We need a RAID controller card for our rack servers, about 50,000 a year. It takes eight drive lanes over two Mini-SAS HD cables (SFF-8643) and plugs into a dedicated PCIe x8 slot that gives 25 W. It needs 1 GB of write cache whose contents survive a power cut; the server team supplies a 6.4 F supercapacitor pack on a lead. If a card dies, the technician must be able to carry the saved writes to a new card. Both swaps are done by hand, without tools, and nothing may drop into the server.

There's no rear panel opening at this slot. The chassis gives you one M3 standoff, 7 to 8.5 mm across, level with the card's underside. It sits 76.9 mm from the slot key toward the cable end and 50.7 mm back from the contact edge, and the card slides 8.4 mm over it going home. Everything has to fit in 205 x 65 x 22 mm and weigh under 150 g. Air comes from the cable end at 35 °C, sometimes only 1 m/s. Firmware is already written for an 11 W RAID processor, 27 mm square with a 23 mm lid. It must stay under 105 °C, and its maker wants 20 to 50 N on the lid. Plugs go in with up to 60 N and cables get pulled at 50 N. Moulded plastics must be V-0.

Aim for $130 built, with no more than $5 of that in cooling, hardware and mouldings. We do board assembly and test in house. Outside we can use the usual board houses, moulders, die casters, stampers, spring and wire shops, extruders, turning and milling shops, platers and parts distributors.

## Design

**What the slot and the technician ask for**

The slot fixes the contact edge: 98 fingers at 1 mm on a 1.57 mm board. The standoff fixes the only other hold. The card slides sideways over that standoff, so nothing may hang below the board there until the card is home.

The loads are 60 N on a plug going in, 50 N on a cable, and 20 to 50 N on the processor lid. The thermal budget is (105 − 35) / 11 = 6.4 K/W from chip to air. The slot's 25 W has to cover charging the backup pack too, so the pack charges slowly and the card is rated at 21 W.

**A cache that can leave a dead card**

Memory soldered to the main board would be simplest, but the saved writes would then die with the card. The cache gets its own board, 77.4 x 50.2 mm, with the DRAM and the flash that it is saved to (the flash isn't in the model yet). Five 128M x 16 chips do it: four hold 1 GB and the fifth holds check bits.

Standing this board on edge would keep it clear of the main board. But 22 mm, less 2 mm below and the 1.57 mm board, leaves 18.4 mm of height. The same area would then be 3,885 / 18.4 = 211 mm long, over the 205 mm limit. It lies flat instead, 7.5 mm above the main board on a bought 240-contact connector pair.

**Three zones along the air**

The ports sit at the cable end, the processor in the middle and the cache at the far end. The main board is 177 mm long and 58.9 mm wide. The heat sink's fins run lengthwise, with the air. A keyed two-pin header sits beside the cache; the pack's plug has still to be matched to it.

**Cooling 11 W at 1 m/s**

The sink is 76.4 x 44.2 x 13.5 mm, with sixteen fins 1 mm thick at 2.7 mm pitch. Its metal volume is about 16 cm³: 43 g in aluminium, but about 140 g in copper, which nearly uses up the card's 150 g. Die casting needs draft. At 1 degree a side, an 11.3 mm fin grows from 1 to 1.4 mm at its root and narrows the 1.7 mm gap. So the sink is extruded in 6063 as one section, sawn, milled and anodised.

A 0.5 mm silicone pad fills the joint to the lid.

**Pressing the sink down**

Adhesive can't keep up 20 N. Sprung screws would, but each needs a hole of about 3 mm through a board crowded with buses around the processor. A Z-shaped wire clip hooks under two soldered wire loops, whose four holes are only 1.05 mm.

The clip is 1.3 mm stainless spring wire. Its 47.6 mm middle run is a torsion bar, and each arm stands 13 degrees high when free. With rigid arms that gives 73,000 x 0.28 x 0.454 / 47.6 = 195 N·mm, or 15 N over the 13.1 mm from knee to hook. Bending of the arms brings it to about 12 N, so the lid gets about 24 N.

**Ports that take a yank**

The two receptacles are bought as one connector with 72 press-fit pins and a latch shroud. A 60 N push is 1.7 N sideways on each of one receptacle's 36 pins. It acts 6.8 mm up, so it also tries to lift the front pins out of the board.

A cable pull acts on the shroud 13.9 mm above the board, and its legs tip about an edge 2.4 mm from the screws: 50 x 13.9 / 2.4 = 290 N. The two nearest screws take about 145 N each. With 3.15 mm of full thread in the plastic, that is 145 / (π x 1.6 x 3.15) = 9 MPa. Pulling both cables doubles that on the middle screw; PA6-GF30 shears at about 50 MPa.

**One screw that can't be dropped**

A loose thumbscrew can fall into the server, and a snap latch has nothing to catch on a plain standoff. So the M3 screw is captive. A turned steel ferrule is pressed into the board, a spring lifts the screw, and the moulded cap's lip catches under the ferrule's flange.

Raised, the tip lies 0.17 mm inside the board. Pressed down 4 mm, it puts about 2.7 mm of full thread into the standoff. The spring, 0.4 mm wire with six active coils, gives about 0.41 N/mm: 1.8 N raised and 3.4 N down. The steel head stops on the steel ferrule, so no clamp load passes through the plastic.

**Letting go of the cache by hand**

Four standoffs with screws would need a tool. Instead, one moulded support at each end carries two posts and a latch. Each barb overlaps the module by 0.6 mm. Pushing a latch open at its tip takes about 12 N and strains its root about 2 %, which suits unfilled PA6 V0.

Two 1.8 mm pins on the outer support enter 2.2 mm holes 3.9 mm before the connector halves meet. The sink is cut back beside the inner latch, leaving 3.75 mm for it to bend into.

**How the pieces are made at 50,000 a year**

- Boards are etched and laminated, with both faces reflowed. The main board's contact edge is bevelled 20 degrees.
- The clip and loops are CNC-bent with generous radii.
- The loops' bases are moulded around them.
- The supports have 0.6 degree draft. A window in the foot lets the tool form the underside of the barb without a slide.
- The thumbscrew is cold-headed and thread-rolled. The cap is moulded over it, and its skirt is heat-formed once spring and ferrule are inside.
- Chips, connectors and the seven 1.6 x 6 screws are bought.

**Order of assembly**

1. Reflow both boards, then solder the header and anchors.
2. Press in the port connector.
3. Press in the finished captive screw, pushing on its steel head.
4. Place the cache supports and drive all seven screws from below.
5. Stick the pad to the sink and set it on the lid slightly turned. Press the clip's hooks down beside their loops and turn the sink straight to thread them.
6. Press the cache module down until both latches click, then label and test.

**Check against the brief**

- Slot and standoff: met, at 76.9 and 50.7 mm. Slide: not shown. The raised screw ends 0.17 mm inside the board, but PCIe lets the board be 0.13 mm thinner, which leaves 0.04 mm for the parts' own tolerances; the screw and the ferrule's tail must be shortened. The nearest small screw's head clears the standoff's path by more than 3 mm.
- Room: met. 184 x 58.9 x 19.4 mm of 205 x 65 x 22 mm, over the port snouts, the outer latch, the fins and the solder legs.
- Mass: met, about 120 g of 150 g; the sink and bare boards make 84 g.
- Power: met, 21 W of 25 W.
- Lid force: to be tested. It is 24 N by calculation, only 4 N over the minimum, and wire diameter, bend angle and chip height all vary. Losing 2.2 degrees of bend uses that up, so the free angle has to rise.
- Processor temperature: to be tested. An estimated 3 K/W gives 35 + 11 x 3 = 68 °C before the pad's share, but air can bypass the fins. That flow is to be worked out, and ducted if short.
- Plug and cable loads: the screw threads hold by calculation; the pins' grip in the board and the bought latch shroud are to be tested.
- Cache: 1 GB, met; its backup is to be tested. The pack, held at 9.5 V, stores ½ x 6.4 x 9.5² = 289 J, and a save is estimated at 90 J.
- Swaps by hand, nothing loose: met for the screw and latches; the pull that parts the 240-contact connector is to be tested.
- V-0 mouldings: specified, but the grades need that rating at the cap's 0.6 mm wall.
- Cost: not costed; quotes must show $130 built, with $5 for cooling, hardware and mouldings. The extruded sink, wire clip and one-piece supports serve it.

Still open before release:
- The sink rests on the lid alone, so about 24 x 11.5 / 27.9 = 10 N on its long end tips it. It needs feet under its ends; until then the card should be held by its edges.
- The outer latch stands 1.35 mm past the board's end and can be knocked, so the cache should move inboard.
- Signal quality on the fast lanes is unproven until boards are measured.

design.py (build123d, millimetres) builds the pieces and their assembly, and ends with product, the parts list, where each made piece names the folder of its shop programs. Its other words: bodies: what moves as one, the first standing still; joins: how the copies of a body hold; joints: a tree, each at 0 in the pose drawn; after: joints that move first; holds_by: the pair that keeps a setting, or hand, or load; flexible: thin and springy; stops: copies that meet at the end of a range; springs: their two ends; order: each copy with the way it comes from, and how far; show: about six seconds of the product at work; stands: false if it is held, hung or bolted down; mounted: what a wall, door or bench holds; set: formed after fitting; comes_out: pulls right out; part_of: the larger machine; limbs: a latch, tab or flap that bends as part of its piece; yearly: how many are made in a year; spec: the ratings, loads, sizes and flows of such a product; tools: tool points with their payload.

FILE: design.py
"""Modular 12 Gb/s SAS RAID controller with a flash-backed cache module. Heights count from the main board's top."""
from math import cos, radians, sin, tan

from build123d import *


UP = (Align.CENTER, Align.CENTER, Align.MIN)
DOWN = (Align.CENTER, Align.CENTER, Align.MAX)
DRAFT = 0.6

# Main board
PCB, UNDER = 1.57, 2  # thickness, and room for the parts below
BOARD_L, PORT_END_W, CACHE_END_W, CORNER_R = 177, 57.7, 58.9, 0.8
NOTCH_W, NOTCH_Y, NOTCH_CHAMFER = 4, 44.3, 2
TOOLING_HOLES, TOOLING_D = [(19.8, 19.7), (173.5, 55.5)], 3.2
# Host edge: PCIe CEM x8, 2 x 49 fingers at 1 mm
TAB_X, TAB_W, TAB_Y, TAB_CHAMFER = 95.4, 51.3, 56.5, 0.5
KEY_X, KEY_W, KEY_DEPTH = TAB_X - 12.15, 1.9, 8.4
BEVEL, BEVEL_DEPTH = 20, 1.1
# Thread-forming screws
SCREW_D, SCREW_HEAD, SCREW_HOLE = 1.6, (3, 1.33), 1.8
SCREW_L, SCREW_POINT, PILOT_D, GLASS_PILOT_D, PILOT_DEPTH = 6, (0.3, 1.28), 1.3, 1.35, 5.2

# Processor and heat sink
CHIP_AT = (60, 25.1)
CHIP, SUBSTRATE_H, LID, CHIP_H, PAD_T = 27, 1.1, 23, 1.8, 0.5
SINK_Z = CHIP_H + PAD_T
SINK_X0, STEP_X, SINK_X1 = -39.4, -2.2, 37  # from the chip's centre
BASE_T, SINK_H, LOW_H = 2.2, 13.5, 10.6
FINS, FIN_PITCH, FIN_T, FIN_R = 8, 2.7, 1, 0.4  # on each side of the clip's channel
SINK_W = 2 * FINS * FIN_PITCH + FIN_T
NEAR_CUT, FAR_CUT, LATCH_CUT = (-17, -9.8), (18.2, 12.5), (33.7, -2)  # inside corners
CUT_R = 2.3
GROOVE_W, RIB = 1.55, (0.8, 2.2)  # two ribs hold the clip in a groove
ARM_SLOT_W, ARM_SLOT_Y = 8, 1.7  # cross slots for the clip's arms
RIB_GAP, RIB_GAP_AT = 4, (22.55, 1.3)  # each arm leaves the groove here; the rib runs up to it and stops the sink along its fins
# Z clip and its anchors
WIRE_D, CLIP_X, CLIP_Y = 1.3, 23.8, 16.7
CLIP_PRESS = 0.1  # the wire is drawn into the sink and the loops that it presses on
CLIP_Z = SINK_Z + BASE_T + WIRE_D / 2 - CLIP_PRESS
KNEE_Y, BEND_R, DIP, DIP_L, HOOK_R = 3.6, 2.6, 45, 2.9, 2
CURL, TIP_L = 120, 0.3
CLIP_FREE = 13  # degrees that each arm stands higher from its knee when unhooked; the knees press the sink with 24 N
LOOP_D, LOOP_SPAN, LOOP_TOP, LOOP_TAIL, LOOP_HOLE = 0.8, 5.08, 8.1, PCB + UNDER, 1.05
HOOK_Z = LOOP_TOP - (LOOP_D + WIRE_D) / 2 + CLIP_PRESS
ANCHOR_L, ANCHOR_W, ANCHOR_H, TOWER_H = 7.4, 2.5, 2.3, 4.2
ANCHORS = [(CHIP_AT[0] + s * CLIP_X, CHIP_AT[1] + s * CLIP_Y) for s in (-1, 1)]

# Drive ports: one bought SFF-8643 Mini-SAS HD 1x2 connector, snout 8.95 x 7.6 with two card slots 7.85 x 1.2, 4 apart
PORTS_Y, PORT_PITCH = 35.3, 12
PORT_SIDES = [(0, s * PORT_PITCH / 2) for s in (-1, 1)]
PORTS = [(0, PORTS_Y + y) for _, y in PORT_SIDES]
PORT_W, SNOUT_H, SNOUT_Z, SNOUT_X, PORT_X1, PORT_H = 8.95, 7.6, 6.8, -5.6, 18.7, 12
CARD_SLOT, CARD_PITCH = (6, 7.85, 1.2), 4
WAIST_W, HEEL_X, HEEL_H = 8.2, 12.5, 1.5
PORT_ROW_X, PORT_ROW_PITCH, CONTACT_PITCH, STAGGER = 3.9, 3.8, 0.75, (0, -0.7, 0.7)  # four rows of nine pins; every third is ground
PORT_PINS = [(PORT_ROW_X + PORT_ROW_PITCH * row + STAGGER[k % 3], CONTACT_PITCH * (k - 4)) for row in range(4) for k in range(9)]
PORT_PIN_D, PORT_PIN_L, PORT_PIN_GRIP = 0.4, 1.3, 0.09
BAND_W, BAND_T, BAND_R, BAND_Z = 3, 0.25, 0.3, 3.6  # the wafer clip
BAND_X = PORT_X1 - BAND_W / 2
WINDOW, TOP_WINDOWS, SIDE_WINDOWS = 1.2, (-2.7, 2.7), (5.6, 10.1)
LUG, LUG_H = 0.9, 0.15
ROOF_X0, ROOF_X1, ROOF_W, ROOF_Z, SHROUD_H, ROOF_T = -5.3, 6.1, 25.2, 11.3, 14.5, 1.2
LEG_X, LEG_L, LEG_W = 3.1, 4.8, 3.2
LEGS = [(LEG_X, k * PORT_PITCH) for k in (-1, 0, 1)]
RECESS_X, RECESS = 4, (2.9, 8.2, 0.9)
CATCH_X, CATCH = -3.1, (1.9, 2.6)
TROUGH_W, TROUGH_DEPTH, SHROUD_TOP_W, SHOULDER_H = 5.6, 0.2, 24, 1
LATCH_WAY_W, PLUG_WAY_W = 6.6, 11.4  # room for the plug's latch and for its shell

# Captive thumbscrew: M3 x 0.5 into the server's standoff
THUMB_AT, TRAVEL = (6.35, 5.8), 4
CAP_D, SKIRT_D, CAP_Z, RIB_Z, CAP_TOP, CAP_EDGE, RIBS = 9.3, 9.1, 4.9, 6.8, 12, 0.7, 40
DISH_D, DISH_DEPTH = 7.6, 0.15
FERRULE_BORE, FLANGE_D, EARTH_PAD_D = 4, 7.3, 8.6
TAIL_D, TAIL_L, TAIL_LEAD, FERRULE_HOLE = 5.8, 1.4, (0.15, 0.3), 5.7
FERRULE_D, FLANGE_T, SEAT_T, WELL_D, WELL_Z = 6.1, 0.5, 0.7, 5.2, 0.8  # the cap's lip runs on a neck between flange and seat
FLOAT, LIP_T = 0.3, 0.6  # the screw floats each way to find its standoff
CAP_BORE, LIP_D = FLANGE_D + 2 * FLOAT, FERRULE_D + 2 * FLOAT
FERRULE_H = CAP_Z + LIP_T + FLANGE_T
HEAD_Z, HEAD_D, CROWN = FERRULE_H + TRAVEL, 5.8, 0.25
COLLAR_D, COLLAR_T, SHANK_D, THREAD_D, THREAD_PITCH, THREAD_L = 6.6, 1.1, 2.68, 3, 0.5, 5.5
POINT_D, POINT_L = 1.6, 0.9
TIP_Z, CAP_ROOF = -TAIL_L, HEAD_Z + 0.3
CROSS_L, CROSS_W, CROSS_DEPTH = 3.6, 0.9, 1.6  # straight-walled recess
SPRING_D, SPRING_WIRE, SPRING_COILS, SPRING_FREE = 4.9, 0.4, 6, 13.5
SPRING_L = HEAD_Z - WELL_Z

# Cache module
CACHE_AT, CACHE_L, CACHE_W, CACHE_R, STACK = (137.9, 32.2), 77.4, 50.2, 1.3, 7.5
CACHE_TOP = STACK + PCB
POST_X, POST_YS, CACHE_HOLE = 35.6, (-21.9, 9.3), 2.2  # from the module's centre
POSTS = [(s * POST_X, y) for s in (-1, 1) for y in POST_YS]
MID_HOLE = (-2.5, 9.6)
DRAM, DRAMS = (9, 14, 1), [(3.4 + 12.3 * k, -1) for k in range(-2, 3)]
MEZZ_AT, MEZZ_L, MEZZ_W = (-2.4, 19.8), 68.8, 7.6
SOCKET_H, TONGUE, MEZZ_PLAY, MEZZ_LEAD = 5, (63, 5, 2.5), 0.1, 0.6
MEZZ_COLUMNS, MEZZ_PITCH = 60, 1  # in four rows
SOCKET_PEGS, PLUG_PEGS, PEG_D, PEG_HOLE = [(-33.2, 2.9), (33.2, -0.3)], [(-33.2, 0.3), (33.2, -2.9)], 1.1, 1.2
# Cache supports
POST, POST_R = (5.6, 4), 0.3  # the block at each end
WEB_T, WEB_H = 1.5, 4.5
PIN_D, PIN_TOP, PIN_NOSE = 1.8, 13.9, 0.6  # the guide pins enter the module before the connector finds its socket
LATCH_X = CACHE_L / 2 - POST_X + 0.25  # the arm's inner face, from the posts
LATCH_T, LATCH_ROOT_W, LATCH_TOP_W, LATCH_TOP, BARB, BARB_Z = 1.5, 7.2, 5, 12.6, 0.85, CACHE_TOP + 0.3
FOOT_W, FOOT_T, TIE_W, BARB_WINDOW = 3.6, 2.2, 2.4, 1.3
LATCH_OPEN = 8

# Cream header: two pins on a 2.54 grid, with a friction lock
KEY_AT, PIN_PITCH, KEY_PIN, KEY_PIN_TOP, KEY_PIN_L, KEY_HOLE = (163.1, 3), 2.54, 0.64, 8.3, 11.3, 1
KEY_BASE, KEY_WALL = (5.4, 3), (1, 7.6)  # width and height
KEY_PINS = [(-PIN_PITCH, 0), (PIN_PITCH, 0)]

# Blank labels
LABEL_T, LABEL_R = 0.1, 0.6
LABELS = {"port": (10, 3.8), "square": (9.5, 9.5), "long": (35, 7.2), "barcode": (25, 4.8)}
UNDER_LABELS = [(91.9, 28.5, 90), (97.1, 28.5, 90), (116.6, 32.2, 90), (121.8, 32.2, 90), (140.6, 37.5, 0)]
UNDER_LONG_LABEL = (108.8, 36, 90)
CACHE_LABEL_AT = {"square": (-29.2, 20, 0), "long": (13.8, 19.1, 0), "barcode": (-35.4, -7.4, 90)}
DRAM_LABELS = [(-11.2, 3.4), (17.4, 3.4), (3.4, -5.3)]


def moved(points, by):
    return [(x + by[0], y + by[1]) for x, y in points]


MEZZ_ON_BOARD = moved([MEZZ_AT], CACHE_AT)[0]
SCREWS = moved(LEGS, (0, PORTS_Y)) + moved(POSTS, CACHE_AT)
MAIN_HOLES = {SCREW_HOLE: SCREWS, TOOLING_D: TOOLING_HOLES, PEG_HOLE: moved(SOCKET_PEGS, MEZZ_ON_BOARD)}
PLATED_HOLES = {FERRULE_HOLE: [THUMB_AT], PORT_PIN_D: [p for at in PORTS for p in moved(PORT_PINS, at)],
                KEY_HOLE: moved(KEY_PINS, KEY_AT), LOOP_HOLE: [p for s in (-1, 1) for p in moved(ANCHORS, (s * LOOP_SPAN / 2, 0))]}
CACHE_HOLES = {CACHE_HOLE: POSTS + [MID_HOLE], PEG_HOLE: moved(PLUG_PEGS, MEZZ_AT)}


def main_outline():
    left, right = TAB_X - TAB_W, TAB_X
    with BuildSketch() as outline:
        Polygon((0, 0), (BOARD_L, 0), (BOARD_L, CACHE_END_W), (right + NOTCH_W / 2, CACHE_END_W), (right + NOTCH_W / 2, TAB_Y),
                (left - NOTCH_W / 2, TAB_Y), (left - NOTCH_W / 2, PORT_END_W), (0, PORT_END_W), align=None)
        fillet([v for v in outline.vertices() if v.X in (0, BOARD_L)], CORNER_R)
        for x, y, w in (left - NOTCH_W / 2, NOTCH_Y, NOTCH_W), (right + NOTCH_W / 2, NOTCH_Y, NOTCH_W), (KEY_X, TAB_Y - KEY_DEPTH, KEY_W):
            with Locations((x, y + TAB_Y / 2)):
                SlotOverall(TAB_Y, w, rotation=90, mode=Mode.SUBTRACT)
        chamfer([v for v in outline.vertices() if abs(v.Y - TAB_Y) < 0.01], TAB_CHAMFER)
        chamfer([v for v in outline.vertices() if v.Y > TAB_Y + 1 and NOTCH_W < v.X < BOARD_L - NOTCH_W], NOTCH_CHAMFER)
    return outline.sketch


def cache_outline():
    with BuildSketch() as outline:
        RectangleRounded(CACHE_L, CACHE_W, CACHE_R)
    return outline.sketch


def bare_board(outline, holes):
    with BuildPart() as board:
        with BuildSketch():
            add(outline)
            for d, places in holes.items():
                with Locations(*places):
                    Circle(d / 2, mode=Mode.SUBTRACT)
        extrude(amount=PCB)
    return board.part


def make_main_board():
    drop = BEVEL_DEPTH * tan(radians(BEVEL))
    with BuildPart() as board:
        add(bare_board(main_outline(), MAIN_HOLES | PLATED_HOLES))
        with BuildSketch(Plane.YZ.offset(TAB_X)):
            Polygon((TAB_Y - BEVEL_DEPTH, 0), (TAB_Y, 0), (TAB_Y, drop), align=None)
            Polygon((TAB_Y - BEVEL_DEPTH, PCB), (TAB_Y, PCB - drop), (TAB_Y, PCB), align=None)
        extrude(amount=-TAB_W, mode=Mode.SUBTRACT)
    return board.part


def make_cache_board():
    return bare_board(cache_outline(), CACHE_HOLES)


def make_processor():
    with BuildPart() as chip:
        Box(CHIP, CHIP, SUBSTRATE_H, align=UP)
        Box(LID, LID, CHIP_H, align=UP)
    return chip.part


def make_dram():
    with BuildPart() as chip:
        Box(*DRAM, align=UP)
    return chip.part


def die_cut(length, width, thickness):
    with BuildPart() as sheet:
        with BuildSketch():
            RectangleRounded(length, width, LABEL_R)
        extrude(amount=thickness)
    return sheet.part


def make_thermal_pad():
    return die_cut(LID, LID, PAD_T)


def make_label(kind):
    return die_cut(*LABELS[kind], LABEL_T)


def sink_section(skim=0):
    with BuildSketch() as section:
        with Locations((0, -skim)):
            Rectangle(SINK_W, BASE_T + skim, align=(Align.CENTER, Align.MIN))
        with Locations(*[(k * FIN_PITCH, 0) for k in range(-FINS, FINS + 1) if k]):
            Rectangle(FIN_T, SINK_H, align=(Align.CENTER, Align.MIN))
        fillet([v for v in section.vertices() if v.Y > BASE_T + 1 or v.Y > 1 and FIN_PITCH < abs(v.X) < SINK_W / 2 - 0.1], FIN_R)
        with Locations(*[(s * (GROOVE_W + RIB[0]) / 2, BASE_T) for s in (-1, 1)]):
            RectangleRounded(RIB[0], 2 * RIB[1], RIB[0] * 0.4)
    return section.sketch


def make_heat_sink():
    with BuildPart() as sink:
        with BuildSketch(Plane.YZ.offset(SINK_X0)):
            add(sink_section())
        extrude(amount=SINK_X1 - SINK_X0)
        with Locations((STEP_X, 0, LOW_H)):  # step in the fins
            Box(SINK_X1 - SINK_X0, SINK_W, SINK_H, align=(Align.MIN, Align.CENTER, Align.MIN), mode=Mode.SUBTRACT)
        with BuildSketch():  # cut-outs for both anchors and the cache latch
            for corner, side in (NEAR_CUT, Align.MAX), (FAR_CUT, Align.MIN), (LATCH_CUT, Align.MIN):
                with Locations(corner):
                    RectangleRounded(SINK_W, SINK_W, CUT_R, align=(side, side))
        extrude(amount=SINK_H, mode=Mode.SUBTRACT)
        with BuildSketch(Plane.XY.offset(BASE_T)):  # cross slots for the clip's arms
            with PolarLocations(0, 2):
                with Locations((CLIP_X, CLIP_Y)):
                    RectangleRounded(ARM_SLOT_W, 2 * (CLIP_Y - ARM_SLOT_Y), RIB_GAP / 2)
                with Locations((RIB_GAP_AT[0], CLIP_Y)):
                    SlotCenterToCenter(2 * (CLIP_Y - RIB_GAP_AT[1]), RIB_GAP, rotation=90)
        extrude(amount=SINK_H, mode=Mode.SUBTRACT)
    return sink.part


def clip_path():
    """From tip to tip: hook, arm, torsion run, arm, hook."""
    down = Vector(0, cos(radians(DIP)), -sin(radians(DIP)))
    entry = Vector(CLIP_X, CLIP_Y + HOOK_R * down.Z, HOOK_Z - CLIP_Z + HOOK_R * (1 - down.Y))
    with BuildLine(Plane.YZ.offset(CLIP_X)) as hook:
        curl = JernArc((entry.Y, entry.Z), (down.Y, down.Z), HOOK_R, CURL)
        PolarLine(curl @ 1, TIP_L, CURL - DIP)
    arm = [Vector(CLIP_X, 0), Vector(CLIP_X, KNEE_Y), entry - down * DIP_L, entry]
    with BuildLine() as path:
        FilletPolyline(*[p.rotate(Axis.Z, 180) for p in arm[::-1]], *arm, radius=BEND_R)
        add([hook.line, hook.line.rotate(Axis.Z, 180)])
    return path.wire()


def wire_form(path, d):
    with BuildPart() as wire:
        with BuildSketch(Plane(path @ 0, z_dir=path % 0)):
            Circle(d / 2)
        sweep(path=path)
    return wire.part


def make_z_clip():
    return wire_form(clip_path(), WIRE_D)


def loop_path():
    r = LOOP_SPAN / 2
    with BuildLine(Plane.XZ) as path:
        Line((-r, -LOOP_TAIL), (-r, LOOP_TOP - r))
        ThreePointArc((-r, LOOP_TOP - r), (0, LOOP_TOP), (r, LOOP_TOP - r))
        Line((r, LOOP_TOP - r), (r, -LOOP_TAIL))
    return path.wire()


def make_anchor_loop():
    return wire_form(loop_path(), LOOP_D)


def make_anchor_base():
    with BuildPart() as base:
        with BuildSketch():
            RectangleRounded(ANCHOR_L, ANCHOR_W, ANCHOR_W / 4)
        extrude(amount=ANCHOR_H)
        Box(LOOP_SPAN, ANCHOR_W, TOWER_H, align=UP)
        add(make_anchor_loop(), mode=Mode.SUBTRACT)
    return base.part


def band_section(inset):
    with BuildSketch() as section:
        RectangleRounded(PORT_W - 2 * inset, 2 * (PORT_H - inset), BAND_R + BAND_T - inset)
    return section.sketch


def make_wafer_clip():
    with BuildPart() as clip:
        with BuildSketch(Plane.YZ.offset(PORT_X1)):
            add(band_section(0))
            add(band_section(BAND_T), mode=Mode.SUBTRACT)
        extrude(amount=-BAND_W)
        split(bisect_by=Plane.XY.offset(BAND_Z))
        with Locations(*[(BAND_X, y, PORT_H) for y in TOP_WINDOWS]):
            Box(WINDOW, WINDOW, 2 * BAND_T, align=DOWN, mode=Mode.SUBTRACT)
        with Locations(*[(BAND_X, 0, z) for z in SIDE_WINDOWS]):
            Box(WINDOW, PORT_W, WINDOW, mode=Mode.SUBTRACT)
    return clip.part


def make_sas_receptacle():
    rear = PORT_X1 - BAND_W
    with BuildPart() as body:
        with BuildSketch(Plane.XZ):
            Polygon((0, 0), (HEEL_X, 0), (HEEL_X, HEEL_H), (rear, HEEL_H), (rear, PORT_H), (LEG_X - LEG_L / 2, PORT_H),
                    *[(x, SNOUT_Z + s * SNOUT_H / 2) for x, s in ((LEG_X - LEG_L / 2, 1), (SNOUT_X, 1), (SNOUT_X, -1), (0, -1))], align=None)
        extrude(amount=PORT_W / 2, both=True)
        with Locations(*[(LEG_X, s * (WAIST_W + LEG_W) / 2) for s in (-1, 1)]):  # waist between the shroud's legs
            Box(LEG_L + 0.6, LEG_W, PORT_H, align=UP, mode=Mode.SUBTRACT)
        with Locations(*[(0, s * PORT_W / 2, SNOUT_Z) for s in (-1, 1)]):  # seam along each side
            Box(2 * rear, 0.3, 0.25, mode=Mode.SUBTRACT)
        with BuildSketch(Plane.YZ.offset(rear)):  # contact wafers
            add(band_section(BAND_T))
            split(bisect_by=Plane.XZ.offset(-HEEL_H), keep=Keep.BOTTOM)
        extrude(amount=BAND_W)
        with Locations(*[(BAND_X, y, PORT_H - BAND_T) for y in TOP_WINDOWS]):
            Box(LUG, LUG, LUG_H, align=UP)
        with BuildSketch(Plane.YZ.offset(BAND_X)):  # ramped lugs that the clip's legs snap over
            with Locations(*[(0, z) for z in SIDE_WINDOWS]):
                Trapezoid(PORT_W - 2 * (BAND_T - LUG_H), LUG, 80)
        extrude(amount=LUG / 2, both=True)
        with Locations(*[(SNOUT_X + CARD_SLOT[0] / 2, 0, SNOUT_Z + s * CARD_PITCH / 2) for s in (-1, 1)]):
            Box(*CARD_SLOT, mode=Mode.SUBTRACT)
        with Locations(*[(x, y, HEEL_H) for x, y in PORT_PINS]):  # press-fit pins
            Cylinder((PORT_PIN_D + PORT_PIN_GRIP) / 2, HEEL_H + PORT_PIN_L, align=DOWN)
    return body.part


def make_port_shroud():
    parting = SHROUD_H - SHOULDER_H
    lean = 2 * parting * tan(radians(DRAFT))
    with BuildPart() as shroud:
        with BuildSketch(Plane.XY.offset(parting)):
            with Locations(((ROOF_X0 + ROOF_X1) / 2, 0)):
                RectangleRounded(ROOF_X1 - ROOF_X0, ROOF_W, 0.4)
        extrude(amount=ROOF_Z - parting, taper=2 * DRAFT)
        with Locations((LEG_X - LEG_L / 2 - 0.2, 0)):  # the beam bears on both receptacles
            Box(2 * LEG_L, ROOF_W, PORT_H, align=(Align.MIN, Align.CENTER, Align.MIN), mode=Mode.SUBTRACT)
        Box(-2 * ROOF_X0 + LEG_L, PORT_PITCH + PLUG_WAY_W, PORT_H, align=UP, mode=Mode.SUBTRACT)
        with BuildSketch(Plane.XY.offset(ROOF_Z)):  # ways for the plugs' latches, and a pocket between them
            with Locations(*moved(PORT_SIDES, (ROOF_X0, 0))):
                Rectangle(-2 * ROOF_X0, LATCH_WAY_W)
            with Locations(((ROOF_X0 + ROOF_T) / 2, 0)):
                RectangleRounded(-ROOF_X0 - ROOF_T, PORT_PITCH - LATCH_WAY_W - 2 * ROOF_T, ROOF_T / 2)
        extrude(amount=SHROUD_H - ROOF_T - ROOF_Z, taper=2 * DRAFT, mode=Mode.SUBTRACT)
        with BuildSketch(Plane.XY.offset(parting)):
            with Locations(*LEGS):
                RectangleRounded(LEG_L + lean, LEG_W + lean, 0.5)
        extrude(amount=-parting, taper=DRAFT)
        extrude(shroud.faces().sort_by(Axis.Z)[-1], SHOULDER_H)
        with BuildSketch(Plane.YZ):  # sloping shoulders
            Polygon((SHROUD_TOP_W / 2, SHROUD_H), (PORT_PITCH + LEG_W / 2 + lean, parting + 0.1), (PORT_PITCH + LEG_W, SHROUD_H), align=None)
            mirror(about=Plane.YZ)
        extrude(amount=ROOF_X1, both=True, mode=Mode.SUBTRACT)
        with Locations(*[(RECESS_X, y, SHROUD_H) for _, y in PORT_SIDES]):
            Box(*RECESS, align=DOWN, mode=Mode.SUBTRACT)
            Box(RECESS_X - ROOF_X0 + 1, TROUGH_W, TROUGH_DEPTH, align=(Align.MAX, Align.CENTER, Align.MAX), mode=Mode.SUBTRACT)
        with Locations(*[(CATCH_X, y, SHROUD_H) for _, y in PORT_SIDES]):  # the plugs' latches catch here
            Box(*CATCH, ROOF_T, align=DOWN, mode=Mode.SUBTRACT)
        with Locations(*LEGS):
            Cylinder(GLASS_PILOT_D / 2, PILOT_DEPTH, align=UP, mode=Mode.SUBTRACT)
    return shroud.part


def make_small_screw():
    (head_d, head_h), (point_d, point_l) = SCREW_HEAD, SCREW_POINT
    with BuildPart() as screw:
        Cylinder(head_d / 2, head_h, align=UP)
        fillet(screw.edges().sort_by(Axis.Z)[-1], head_h / 2)
        Cylinder(SCREW_D / 2, SCREW_L - point_l, align=DOWN)
        with Locations((0, 0, -SCREW_L)):
            Cone(point_d / 2, SCREW_D / 2, point_l, align=UP)
        with Locations(Pos(Z=head_h), Pos(Z=head_h) * Rot(Z=90)):  # cross recess
            Box(head_d * 0.6, head_d * 0.15, head_h * 0.6, align=DOWN, mode=Mode.SUBTRACT)
    return screw.part

def revolved(profile):
    with BuildPart() as body:
        with BuildSketch(Plane.XZ):
            Polygon(*profile, align=None)
        revolve(axis=Axis.Z)
    return body.part


def cross_recess():
    with BuildSketch() as cross:
        Rectangle(CROSS_L, CROSS_W)
        Rectangle(CROSS_W, CROSS_L)
        Rectangle(2 * CROSS_W, 2 * CROSS_W, rotation=45)
    return cross.sketch


def thumbscrew_point():
    return [(0, TIP_Z), (POINT_D / 2, TIP_Z), (SHANK_D / 2, TIP_Z + POINT_L)]


def thumbscrew_head():
    collar = HEAD_Z + COLLAR_T
    return [(SHANK_D / 2, HEAD_Z - 0.2), (SHANK_D / 2 + 0.2, HEAD_Z), (COLLAR_D / 2, HEAD_Z), (COLLAR_D / 2, collar), (HEAD_D / 2, collar),
            (HEAD_D / 2, CAP_TOP), (CROSS_L / 2, CAP_TOP + CROWN), (0, CAP_TOP + CROWN)]


def make_thumbscrew():
    end = TIP_Z + THREAD_L
    with BuildPart() as screw:
        add(revolved([*thumbscrew_point(), (THREAD_D / 2, TIP_Z + POINT_L + THREAD_PITCH / 2), (THREAD_D / 2, end), (SHANK_D / 2, end), *thumbscrew_head()]))
        with BuildSketch(Plane.XY.offset(CAP_TOP + CROWN)):
            add(cross_recess())
        extrude(amount=-CROSS_DEPTH, mode=Mode.SUBTRACT)
    return screw.part


def make_cap(formed=True):
    """Moulded over the screw's diamond-knurled collar; the skirt is then heat-formed in under the ferrule's flange."""
    collar = HEAD_Z + COLLAR_T
    spare = LIP_T * (CAP_BORE**2 - LIP_D**2) / (SKIRT_D**2 - CAP_BORE**2)
    lip = [(CAP_BORE / 2, CAP_Z + LIP_T), (LIP_D / 2, CAP_Z + LIP_T), (LIP_D / 2, CAP_Z), (SKIRT_D / 2, CAP_Z)]
    dish = [(DISH_D / 2, CAP_TOP), (DISH_D / 2 - DISH_DEPTH, CAP_TOP - DISH_DEPTH), (HEAD_D / 2, CAP_TOP - DISH_DEPTH)]
    straight = [(CAP_BORE / 2, CAP_Z - spare), (SKIRT_D / 2, CAP_Z - spare)]
    with BuildPart() as cap:
        add(revolved([(SKIRT_D / 2, RIB_Z), (CAP_D / 2, RIB_Z), (CAP_D / 2 - 0.06, CAP_TOP), *dish, (HEAD_D / 2, collar),
                      (COLLAR_D / 2, collar), (COLLAR_D / 2, CAP_ROOF), (CAP_BORE / 2 - 0.05, CAP_ROOF), *(lip if formed else straight)]))
        fillet(cap.edges().group_by(Axis.Z)[-1].sort_by(SortBy.LENGTH)[-1], CAP_EDGE)
        with Locations((0, 0, RIB_Z)):
            with PolarLocations(CAP_D / 2 + 0.14, RIBS):
                Cone(0.28, 0.34, CAP_TOP - RIB_Z, align=UP, mode=Mode.SUBTRACT)  # flutes between the ribs
    return cap.part


def make_ferrule():
    """Its tail ends inside the board, so that the server's standoff meets the earth pad and the screw clamps the board."""
    neck, (lead_r, lead_l) = FERRULE_H - FLANGE_T, TAIL_LEAD
    return revolved([(FERRULE_BORE / 2, -TAIL_L), (TAIL_D / 2 - lead_r, -TAIL_L), (TAIL_D / 2, lead_l - TAIL_L), (TAIL_D / 2, 0),
                     (FLANGE_D / 2, 0), (FLANGE_D / 2, SEAT_T), (FERRULE_D / 2, SEAT_T), (FERRULE_D / 2, neck), (FLANGE_D / 2, neck),
                     (FLANGE_D / 2, FERRULE_H), (WELL_D / 2, FERRULE_H), (WELL_D / 2, WELL_Z), (FERRULE_BORE / 2, WELL_Z)])


def make_spring():
    with BuildPart() as spring:
        Cylinder(SPRING_D / 2, SPRING_L, align=UP)
        Cylinder(SPRING_D / 2 - SPRING_WIRE, SPRING_L, align=UP, mode=Mode.SUBTRACT)
    return spring.part


def latch_taper():
    """The latch seen from the module: it narrows toward its tip."""
    with BuildPart() as wedge:
        with BuildSketch(Plane.YZ):
            Polygon((-LATCH_ROOT_W / 2, 0), (LATCH_ROOT_W / 2, 0), (LATCH_TOP_W / 2, LATCH_TOP), (-LATCH_TOP_W / 2, LATCH_TOP), align=None)
        extrude(amount=2 * LATCH_X, both=True)
    return wedge.part


def latch_prism(side, profile):
    with BuildPart() as prism:
        with BuildSketch(Plane.XZ):
            Polygon(*[(side * (LATCH_X + x), z) for x, z in profile][::side], align=None)
        extrude(amount=LATCH_ROOT_W, both=True)
        add(latch_taper(), mode=Mode.INTERSECT)
    return prism.part


def under_barb(side):
    """The room between the barb and its window in the foot."""
    lean = BARB_Z * tan(radians(DRAFT))
    return latch_prism(side, [(-BARB_WINDOW, 0), (0, 0), (-lean, BARB_Z), (lean - BARB_WINDOW, BARB_Z)])


def support_pilots():
    with BuildPart() as pilots:
        with Locations(*[(0, y) for y in POST_YS]):
            Cylinder(PILOT_D / 2, PILOT_DEPTH, align=UP)
    return pilots.part


def cache_support(side):
    """Two rectangular posts on a foot, and a latch toward the side given."""
    posts, span = [(0, y) for y in POST_YS], POST_YS[1] - POST_YS[0]
    with BuildPart() as support:
        with BuildSketch():
            with Locations((0, sum(POST_YS) / 2)):
                Rectangle(FOOT_W, span)
            with Locations((side * (LATCH_X + LATCH_T) / 2, 0)):
                Rectangle(LATCH_X + LATCH_T, LATCH_ROOT_W + 2 * TIE_W)
        extrude(amount=FOOT_T)
        with BuildSketch():
            with Locations((0, sum(POST_YS) / 2)):
                Rectangle(WEB_T, span)
        extrude(amount=WEB_H, taper=DRAFT)
        with BuildSketch():
            with Locations(*posts):
                RectangleRounded(*POST, POST_R)
        extrude(amount=STACK, taper=DRAFT)
        add(latch_prism(side, [(-BARB, 0), (LATCH_T, 0), (LATCH_T - 0.25, LATCH_TOP), (0.1, LATCH_TOP), (-BARB, BARB_Z + 0.4)]))
        add(under_barb(side), mode=Mode.SUBTRACT)
        add(support_pilots(), mode=Mode.SUBTRACT)
    return support.part


def make_inner_support():
    return cache_support(-1)


def make_outer_support():
    with BuildPart() as support:
        add(cache_support(1))
        with BuildSketch(Plane.XY.offset(STACK)):  # guide pins
            with Locations(*[(0, y) for y in POST_YS]):
                Circle(PIN_D / 2)
        extrude(amount=PIN_TOP - STACK, taper=DRAFT)
        fillet(support.edges().group_by(Axis.Z)[-1], PIN_NOSE)
    return support.part


def make_mezzanine_socket():
    with BuildPart() as socket:
        Box(MEZZ_L, MEZZ_W, SOCKET_H, align=UP)
        with Locations((0, 0, SOCKET_H)):
            Box(TONGUE[0] + 2 * MEZZ_PLAY, TONGUE[1] + 2 * MEZZ_PLAY, TONGUE[2] + MEZZ_PLAY, align=DOWN, mode=Mode.SUBTRACT)
        chamfer(socket.faces().sort_by(Axis.Z)[-1].inner_wires()[0].edges(), MEZZ_LEAD)
        with GridLocations(MEZZ_PITCH, MEZZ_W, MEZZ_COLUMNS, 2):  # contact grooves
            Box(MEZZ_PITCH / 2, 0.4, SOCKET_H - 1, align=UP, mode=Mode.SUBTRACT)
        with Locations(*SOCKET_PEGS):
            Cylinder(PEG_D / 2, PCB - 0.3, align=DOWN)
    return socket.part


def make_mezzanine_plug():
    with BuildPart() as plug:
        Box(MEZZ_L, MEZZ_W, STACK - SOCKET_H, align=DOWN)
        Box(*TONGUE[:2], STACK - SOCKET_H + TONGUE[2], align=DOWN)
        chamfer(plug.edges().group_by(Axis.Z)[0], MEZZ_LEAD)
        with Locations(*PLUG_PEGS):
            Cylinder(PEG_D / 2, PCB - 0.3, align=UP)
    return plug.part


def make_key_pin():
    with BuildPart() as pin:
        with Locations((0, 0, KEY_PIN_TOP)):
            Box(KEY_PIN, KEY_PIN, KEY_PIN_L, align=DOWN)
        chamfer(pin.edges().group_by(Axis.Z)[-1], KEY_PIN / 4)
    return pin.part


def make_key_header():
    (width, base), (wall, high) = KEY_BASE, KEY_WALL
    back = width / 2
    with BuildPart() as header:
        with BuildSketch(Plane.YZ):
            Polygon((-back, 0), (back, 0), (back, high), (back - wall, high), (back - 1.6 * wall, high - 2), (back - wall, high - 2.8),
                    (back - wall, base), (-back, base), align=None)
        extrude(amount=1.5 * PIN_PITCH, both=True)
        with GridLocations(PIN_PITCH, width, 2, 2):  # slits between the positions
            Box(0.3, 3.4 * wall, high, align=UP, mode=Mode.SUBTRACT)
        with Locations((0, 0), *KEY_PINS):
            Box(KEY_PIN - 0.04, KEY_PIN - 0.04, base, align=UP, mode=Mode.SUBTRACT)
    return header.part


TOP = UNDER + PCB


def on_board(x, y, z=0, turn=0):
    return Location((x, y, TOP + z), (0, 0, turn))


def under_board(x, y, turn=0):
    return Location((x, y, UNDER), (180, 0, turn))


def on_cache(x, y, turn=0, z=CACHE_TOP):
    return on_board(CACHE_AT[0] + x, CACHE_AT[1] + y, z, turn)


if __name__ == "__main__":
    receptacle, band, screw, dram = make_sas_receptacle(), make_wafer_clip(), make_small_screw(), make_dram()
    loop, base, pin = make_anchor_loop(), make_anchor_base(), make_key_pin()
    label = {kind: make_label(kind) for kind in LABELS}
    assembly = Compound(children=[
        on_board(0, 0, -PCB) * make_main_board(),  # Main board-1
        on_board(*CHIP_AT) * make_processor(),  # Processor-1
        on_board(*CHIP_AT, CHIP_H) * make_thermal_pad(),  # Thermal pad-1
        on_board(*CHIP_AT, SINK_Z) * make_heat_sink(),  # Heat sink-1
        on_board(*CHIP_AT, CLIP_Z) * make_z_clip(),  # Z clip-1
        *[on_board(*at) * loop for at in ANCHORS],  # Anchor loop
        *[on_board(*at) * base for at in ANCHORS],  # Anchor base
        *[on_board(*at) * receptacle for at in PORTS],  # SAS receptacle
        *[on_board(*at) * band for at in PORTS],  # Wafer clip
        on_board(*KEY_AT) * make_key_header(),  # Key header-1
        *[on_board(*at) * pin for at in moved(KEY_PINS, KEY_AT)],  # Key pin
        on_board(0, PORTS_Y) * make_port_shroud(),  # Port shroud-1
        *[under_board(*at) * screw for at in SCREWS],  # Small screw
        on_board(*THUMB_AT) * make_ferrule(),  # Ferrule-1
        on_board(*THUMB_AT, WELL_Z) * make_spring(),  # Spring-1
        on_board(*THUMB_AT) * make_thumbscrew(),  # Thumbscrew-1
        on_board(*THUMB_AT) * make_cap(),  # Cap-1
        on_cache(-POST_X, 0, z=0) * make_inner_support(),  # Inner support-1
        on_cache(POST_X, 0, z=0) * make_outer_support(),  # Outer support-1
        on_cache(*MEZZ_AT, z=0) * make_mezzanine_socket(),  # Mezzanine socket-1
        on_cache(*MEZZ_AT, z=STACK) * make_mezzanine_plug(),  # Mezzanine plug-1
        on_cache(0, 0, z=STACK) * make_cache_board(),  # Cache board-1
        *[on_cache(*at) * dram for at in DRAMS],  # DRAM
        *[on_board(12, y + 0.2, PORT_H) * label["port"] for _, y in PORTS],  # Port label
        on_cache(*CACHE_LABEL_AT["square"]) * label["square"],  # Square label-1
        on_cache(*CACHE_LABEL_AT["long"]) * label["long"],  # Long label-1
        under_board(*UNDER_LONG_LABEL) * label["long"],  # Long label-2
        on_cache(*CACHE_LABEL_AT["barcode"]) * label["barcode"],  # Barcode label-1
        *[on_cache(*at, z=CACHE_TOP + DRAM[2]) * label["barcode"] for at in DRAM_LABELS],  # Barcode label
        *[under_board(*at) * label["barcode"] for at in UNDER_LABELS],  # Barcode label
    ])


def copies(name, last, first=1):
    return [f"{name}-{k}" for k in range(first, last + 1)]


def latch(name, side):
    x0, x1 = sorted(side * x for x in (LATCH_X - BARB_WINDOW, LATCH_X + 2 * LATCH_T))
    return {"name": f"{name.lower()} latch", "of": f"{name} support-1", "box": [[x0, -LATCH_ROOT_W / 2, FOOT_T + 0.1], [x1, LATCH_ROOT_W / 2, LATCH_TOP + 1]],
            "at": [CACHE_AT[0] + side * (POST_X + LATCH_X + LATCH_T / 2), CACHE_AT[1], TOP + FOOT_T], "axis": [0, side, 0], "range": [0, LATCH_OPEN]}


ABOVE, BELOW = {"from": [0, 0, 1], "travel": 20}, {"from": [0, 0, -1], "travel": 20}
CACHE_LABELS = ["Square label-1", "Long label-1", "Barcode label-1"]
MAIN_LABELS = ["Long label-2", *copies("Barcode label", 9, 5)]
SAS_CONNECTOR = "Mini-SAS HD SFF-8643 1x2 connector, right angle, 72 press-fit pins, with its screw-down shroud"
KEY_HEADER = "friction-lock header 1x3, 2.54 mm pitch, middle pin left out"
product = {
    "name": "Modular SAS RAID controller card",
    "yearly": 50000,
    "part_of": "rack server",
    "stands": False,
    "mounted": ["Main board-1"],
    "pieces": {
        "Main board": {"folder": "main_board", "material": "FR4", "finish": "green"},
        "Cache board": {"folder": "cache_board", "material": "FR4", "finish": "green"},
        "Heat sink": {"folder": "heat_sink", "material": "aluminium 6063-T6", "finish": "aluminium"},
        "Thermal pad": {"folder": "thermal_pad", "material": "silicone", "finish": "grey rubber"},  # ceramic-filled on glass cloth, tacky toward the sink and dry toward the chip
        "Z clip": {"folder": "z_clip", "material": "stainless spring steel 301", "finish": "stainless steel", "flexible": True},
        "Anchor loop": {"folder": "anchor_loop", "material": "phosphor bronze", "finish": "tin"},
        "Anchor base": {"folder": "anchor_base", "material": "PA6-GF30 V0", "finish": "black plastic"},
        "Ferrule": {"folder": "ferrule", "material": "free-cutting steel 11SMnPb30", "finish": "nickel"},
        "Spring": {"folder": "spring", "material": "stainless steel 304", "finish": "stainless steel"},
        "Thumbscrew": {"folder": "thumbscrew", "material": "cold-heading steel C10C", "finish": "nickel"},
        "Cap": {"folder": "cap", "material": "PA6 V0", "finish": "#86a8e0 plastic", "set": True},
        "Inner support": {"folder": "inner_support", "material": "PA6 V0", "finish": "black plastic"},
        "Outer support": {"folder": "outer_support", "material": "PA6 V0", "finish": "black plastic"},
        **{f"{kind.title()} label": {"folder": f"{kind}_label", "material": "PET", "finish": "white plastic"} for kind in LABELS},
        "Processor": {"bought": "SAS RAID processor chip, lidded BGA-676, 27 x 27, 11 W", "material": "copper", "finish": "nickel", "grams": 6},  # silicon on a laminate under a copper lid
        "DRAM": {"bought": "DDR3 memory chip 128M x 16, FBGA-96, 9 x 14, 0.5 W", "material": "epoxy", "finish": "#2a2a2c plastic", "grams": 0.25},
        "SAS receptacle": {"bought": SAS_CONNECTOR, "material": "LCP V0", "finish": "#34353b plastic", "grams": 4},
        "Wafer clip": {"bought": SAS_CONNECTOR, "material": "stainless steel 304", "finish": "stainless steel", "grams": 0.14},
        "Port shroud": {"bought": SAS_CONNECTOR, "material": "PA6-GF30 V0", "finish": "#2c2d32 plastic", "grams": 1.5},
        "Mezzanine socket": {"bought": "board-to-board connector socket, 240 contacts, 7.5 stack", "material": "LCP V0", "finish": "black plastic", "grams": 3},
        "Mezzanine plug": {"bought": "board-to-board connector plug, 240 contacts, 7.5 stack", "material": "LCP V0", "finish": "black plastic", "grams": 3},
        "Key header": {"bought": KEY_HEADER, "material": "PA6 V0", "finish": "#efe2bf plastic", "grams": 0.2},
        "Key pin": {"bought": KEY_HEADER, "material": "brass", "finish": "gold", "grams": 0.04},
        "Small screw": {"bought": f"TAPPING {SCREW_D}x{SCREW_L}", "finish": "zinc steel"},
    },
    "bodies": {
        "card": ["Main board-1"],
        "knob": ["Thumbscrew-1", "Cap-1"],
        "cache": ["Cache board-1", "Mezzanine plug-1", *copies("DRAM", 5), *CACHE_LABELS, *copies("Barcode label", 4, 2)],
    },
    "joins": [
        *[[c, "Main board-1", "solder"] for c in ["Processor-1", "Mezzanine socket-1", *copies("Key pin", 2), *copies("Anchor loop", 2)]],
        *[[c, "Cache board-1", "solder"] for c in ["Mezzanine plug-1", *copies("DRAM", 5)]],
        *[join for k in (1, 2) for join in (
            [f"Anchor base-{k}", f"Anchor loop-{k}", "overmould"], [f"SAS receptacle-{k}", "Main board-1", "press"],
            [f"Wafer clip-{k}", f"SAS receptacle-{k}", "snap"], [f"Port label-{k}", f"SAS receptacle-{k}", "glue"],
            [f"Key pin-{k}", "Key header-1", "press"])],
        *[["Z clip-1", c, "snap"] for c in copies("Anchor loop", 2)],  # hooked under the loop and held there by its own spring
        ["Thermal pad-1", "Heat sink-1", "glue"],  # the pad's own tacky face
        ["Cap-1", "Thumbscrew-1", "overmould"],
        ["Ferrule-1", "Main board-1", "press"],
        *[[c, "Main board-1", "glue"] for c in MAIN_LABELS],
        *[[c, "Cache board-1", "glue"] for c in CACHE_LABELS],
        *[[f"Barcode label-{k}", f"DRAM-{n}", "glue"] for k, n in ((2, 2), (3, 4), (4, 3))],
    ],
    "limbs": [latch("Inner", -1), latch("Outer", 1)],
    "joints": [
        {"name": "thumbscrew", "type": "turn-slide", "on": "card", "moves": "knob", "at": [*THUMB_AT, TOP], "axis": [0, 0, -1], "range": [0, TRAVEL]},
        {"name": "cache", "type": "slide", "on": "card", "moves": "cache", "at": [*CACHE_AT, TOP + STACK], "axis": [0, 0, 1], "range": [0, 14],
         "comes_out": True, "after": {"inner latch": LATCH_OPEN, "outer latch": LATCH_OPEN}, "holds_by": "hand"},  # by hand only while it is lifted; at home both latches hold it
    ],
    "stops": [
        {"joint": "thumbscrew.slide", "at": 0, "between": ["Cap-1", "Ferrule-1"]},
        {"joint": "thumbscrew.slide", "at": TRAVEL, "between": ["Thumbscrew-1", "Ferrule-1"]},
        {"joint": "cache", "at": 0, "between": ["Cache board-1", "Outer support-1"]},
    ],
    "springs": [{"copy": "Spring-1", "from": ["card", [*THUMB_AT, TOP + WELL_Z]], "to": ["knob", [*THUMB_AT, TOP + HEAD_Z]]}],
    "order": [
        {"put": ["Main board-1"]},
        {"put": ["Processor-1", "Mezzanine socket-1"], **ABOVE},
        {"put": ["Key header-1", *copies("Key pin", 2)], **ABOVE},
        *[step for k in (1, 2) for step in (
            {"group": f"anchor {k}", "steps": [{"put": [f"Anchor loop-{k}"]}, {"put": [f"Anchor base-{k}"], **BELOW}]},  # moulded in place
            {"put": [f"@anchor {k}"], **ABOVE})],
        {"put": [*copies("SAS receptacle", 2), *copies("Wafer clip", 2), "Port shroud-1"], **ABOVE},
        {"group": "knob", "steps": [{"put": ["Thumbscrew-1"]}, {"put": ["Cap-1"], **ABOVE}]},  # moulded in place
        {"group": "captive screw", "steps": [{"put": ["Ferrule-1"]}, {"put": ["Spring-1"], **ABOVE}, {"put": ["@knob"], **ABOVE}]},
        {"put": ["@captive screw"], **ABOVE},  # pressed by the screw's head, onto a ring anvil that clears the thread
        {"put": ["Inner support-1", "Outer support-1"], **ABOVE},
        {"put": copies("Small screw", 7), **BELOW},
        {"group": "sink", "steps": [{"put": ["Heat sink-1"]}, {"put": ["Thermal pad-1"], **BELOW}]},
        {"put": ["@sink"], **ABOVE},
        {"put": ["Z clip-1"], **ABOVE},  # each hook is pressed down inboard of its loop, then threaded by turning the sink straight on the pad's dry face
        {"group": "module", "steps": [
            {"put": ["Cache board-1"]}, {"put": ["Mezzanine plug-1"], **BELOW}, {"put": copies("DRAM", 5), **ABOVE},
            {"put": CACHE_LABELS + copies("Barcode label", 4, 2), **ABOVE}]},
        {"put": ["@module"], **ABOVE},
        {"put": copies("Port label", 2), **ABOVE},
        {"put": MAIN_LABELS, **BELOW},
    ],
    "show": [
        {"move": {"inner latch": LATCH_OPEN, "outer latch": LATCH_OPEN}, "seconds": 0.5},
        {"move": {"cache": 14}, "seconds": 1},
        {"move": {"cache": 0}, "seconds": 1},
        {"move": {"inner latch": 0, "outer latch": 0}, "seconds": 0.3},
        {"move": {"thumbscrew.slide": TRAVEL, "thumbscrew.turn": 360 * TRAVEL / THREAD_PITCH}, "seconds": 1.5},
        {"light": True, "seconds": 1},
        {"move": {"thumbscrew.slide": 0, "thumbscrew.turn": 0}, "seconds": 1},
    ],
    "spec": {
        "volts": 12, "watts": 21, "grams": 120,  # 17 W running; the rest is for peaks and for charging the backup pack
        "mates": [["Main board-1", "PCIe card"], ["Thumbscrew-1", "M3"], ["SAS receptacle-1", "SFF-8643"]],  # only the card's edge is PCIe, not its outline
        "loads": [{"on": "SAS receptacle-1", "newtons": 60, "way": [1, 0, 0]},  # a plug going in, and a pull on its cable
                  {"on": "Port shroud-1", "newtons": 50, "way": [-1, 0, 0], "at": [CATCH_X - CATCH[0] / 2, PORTS[0][1], TOP + SHROUD_H - ROOF_T / 2]}],
        "swap": {"pull": [0, -1, 0], "grip": "Main board-1", "release": "thumbscrew", "tools": False, "undo": ["Thumbscrew-1"]},
        "air": {"in": [-1, 0, 0], "watts": 21, "rise": 15, "m_s": 2},
    },
}
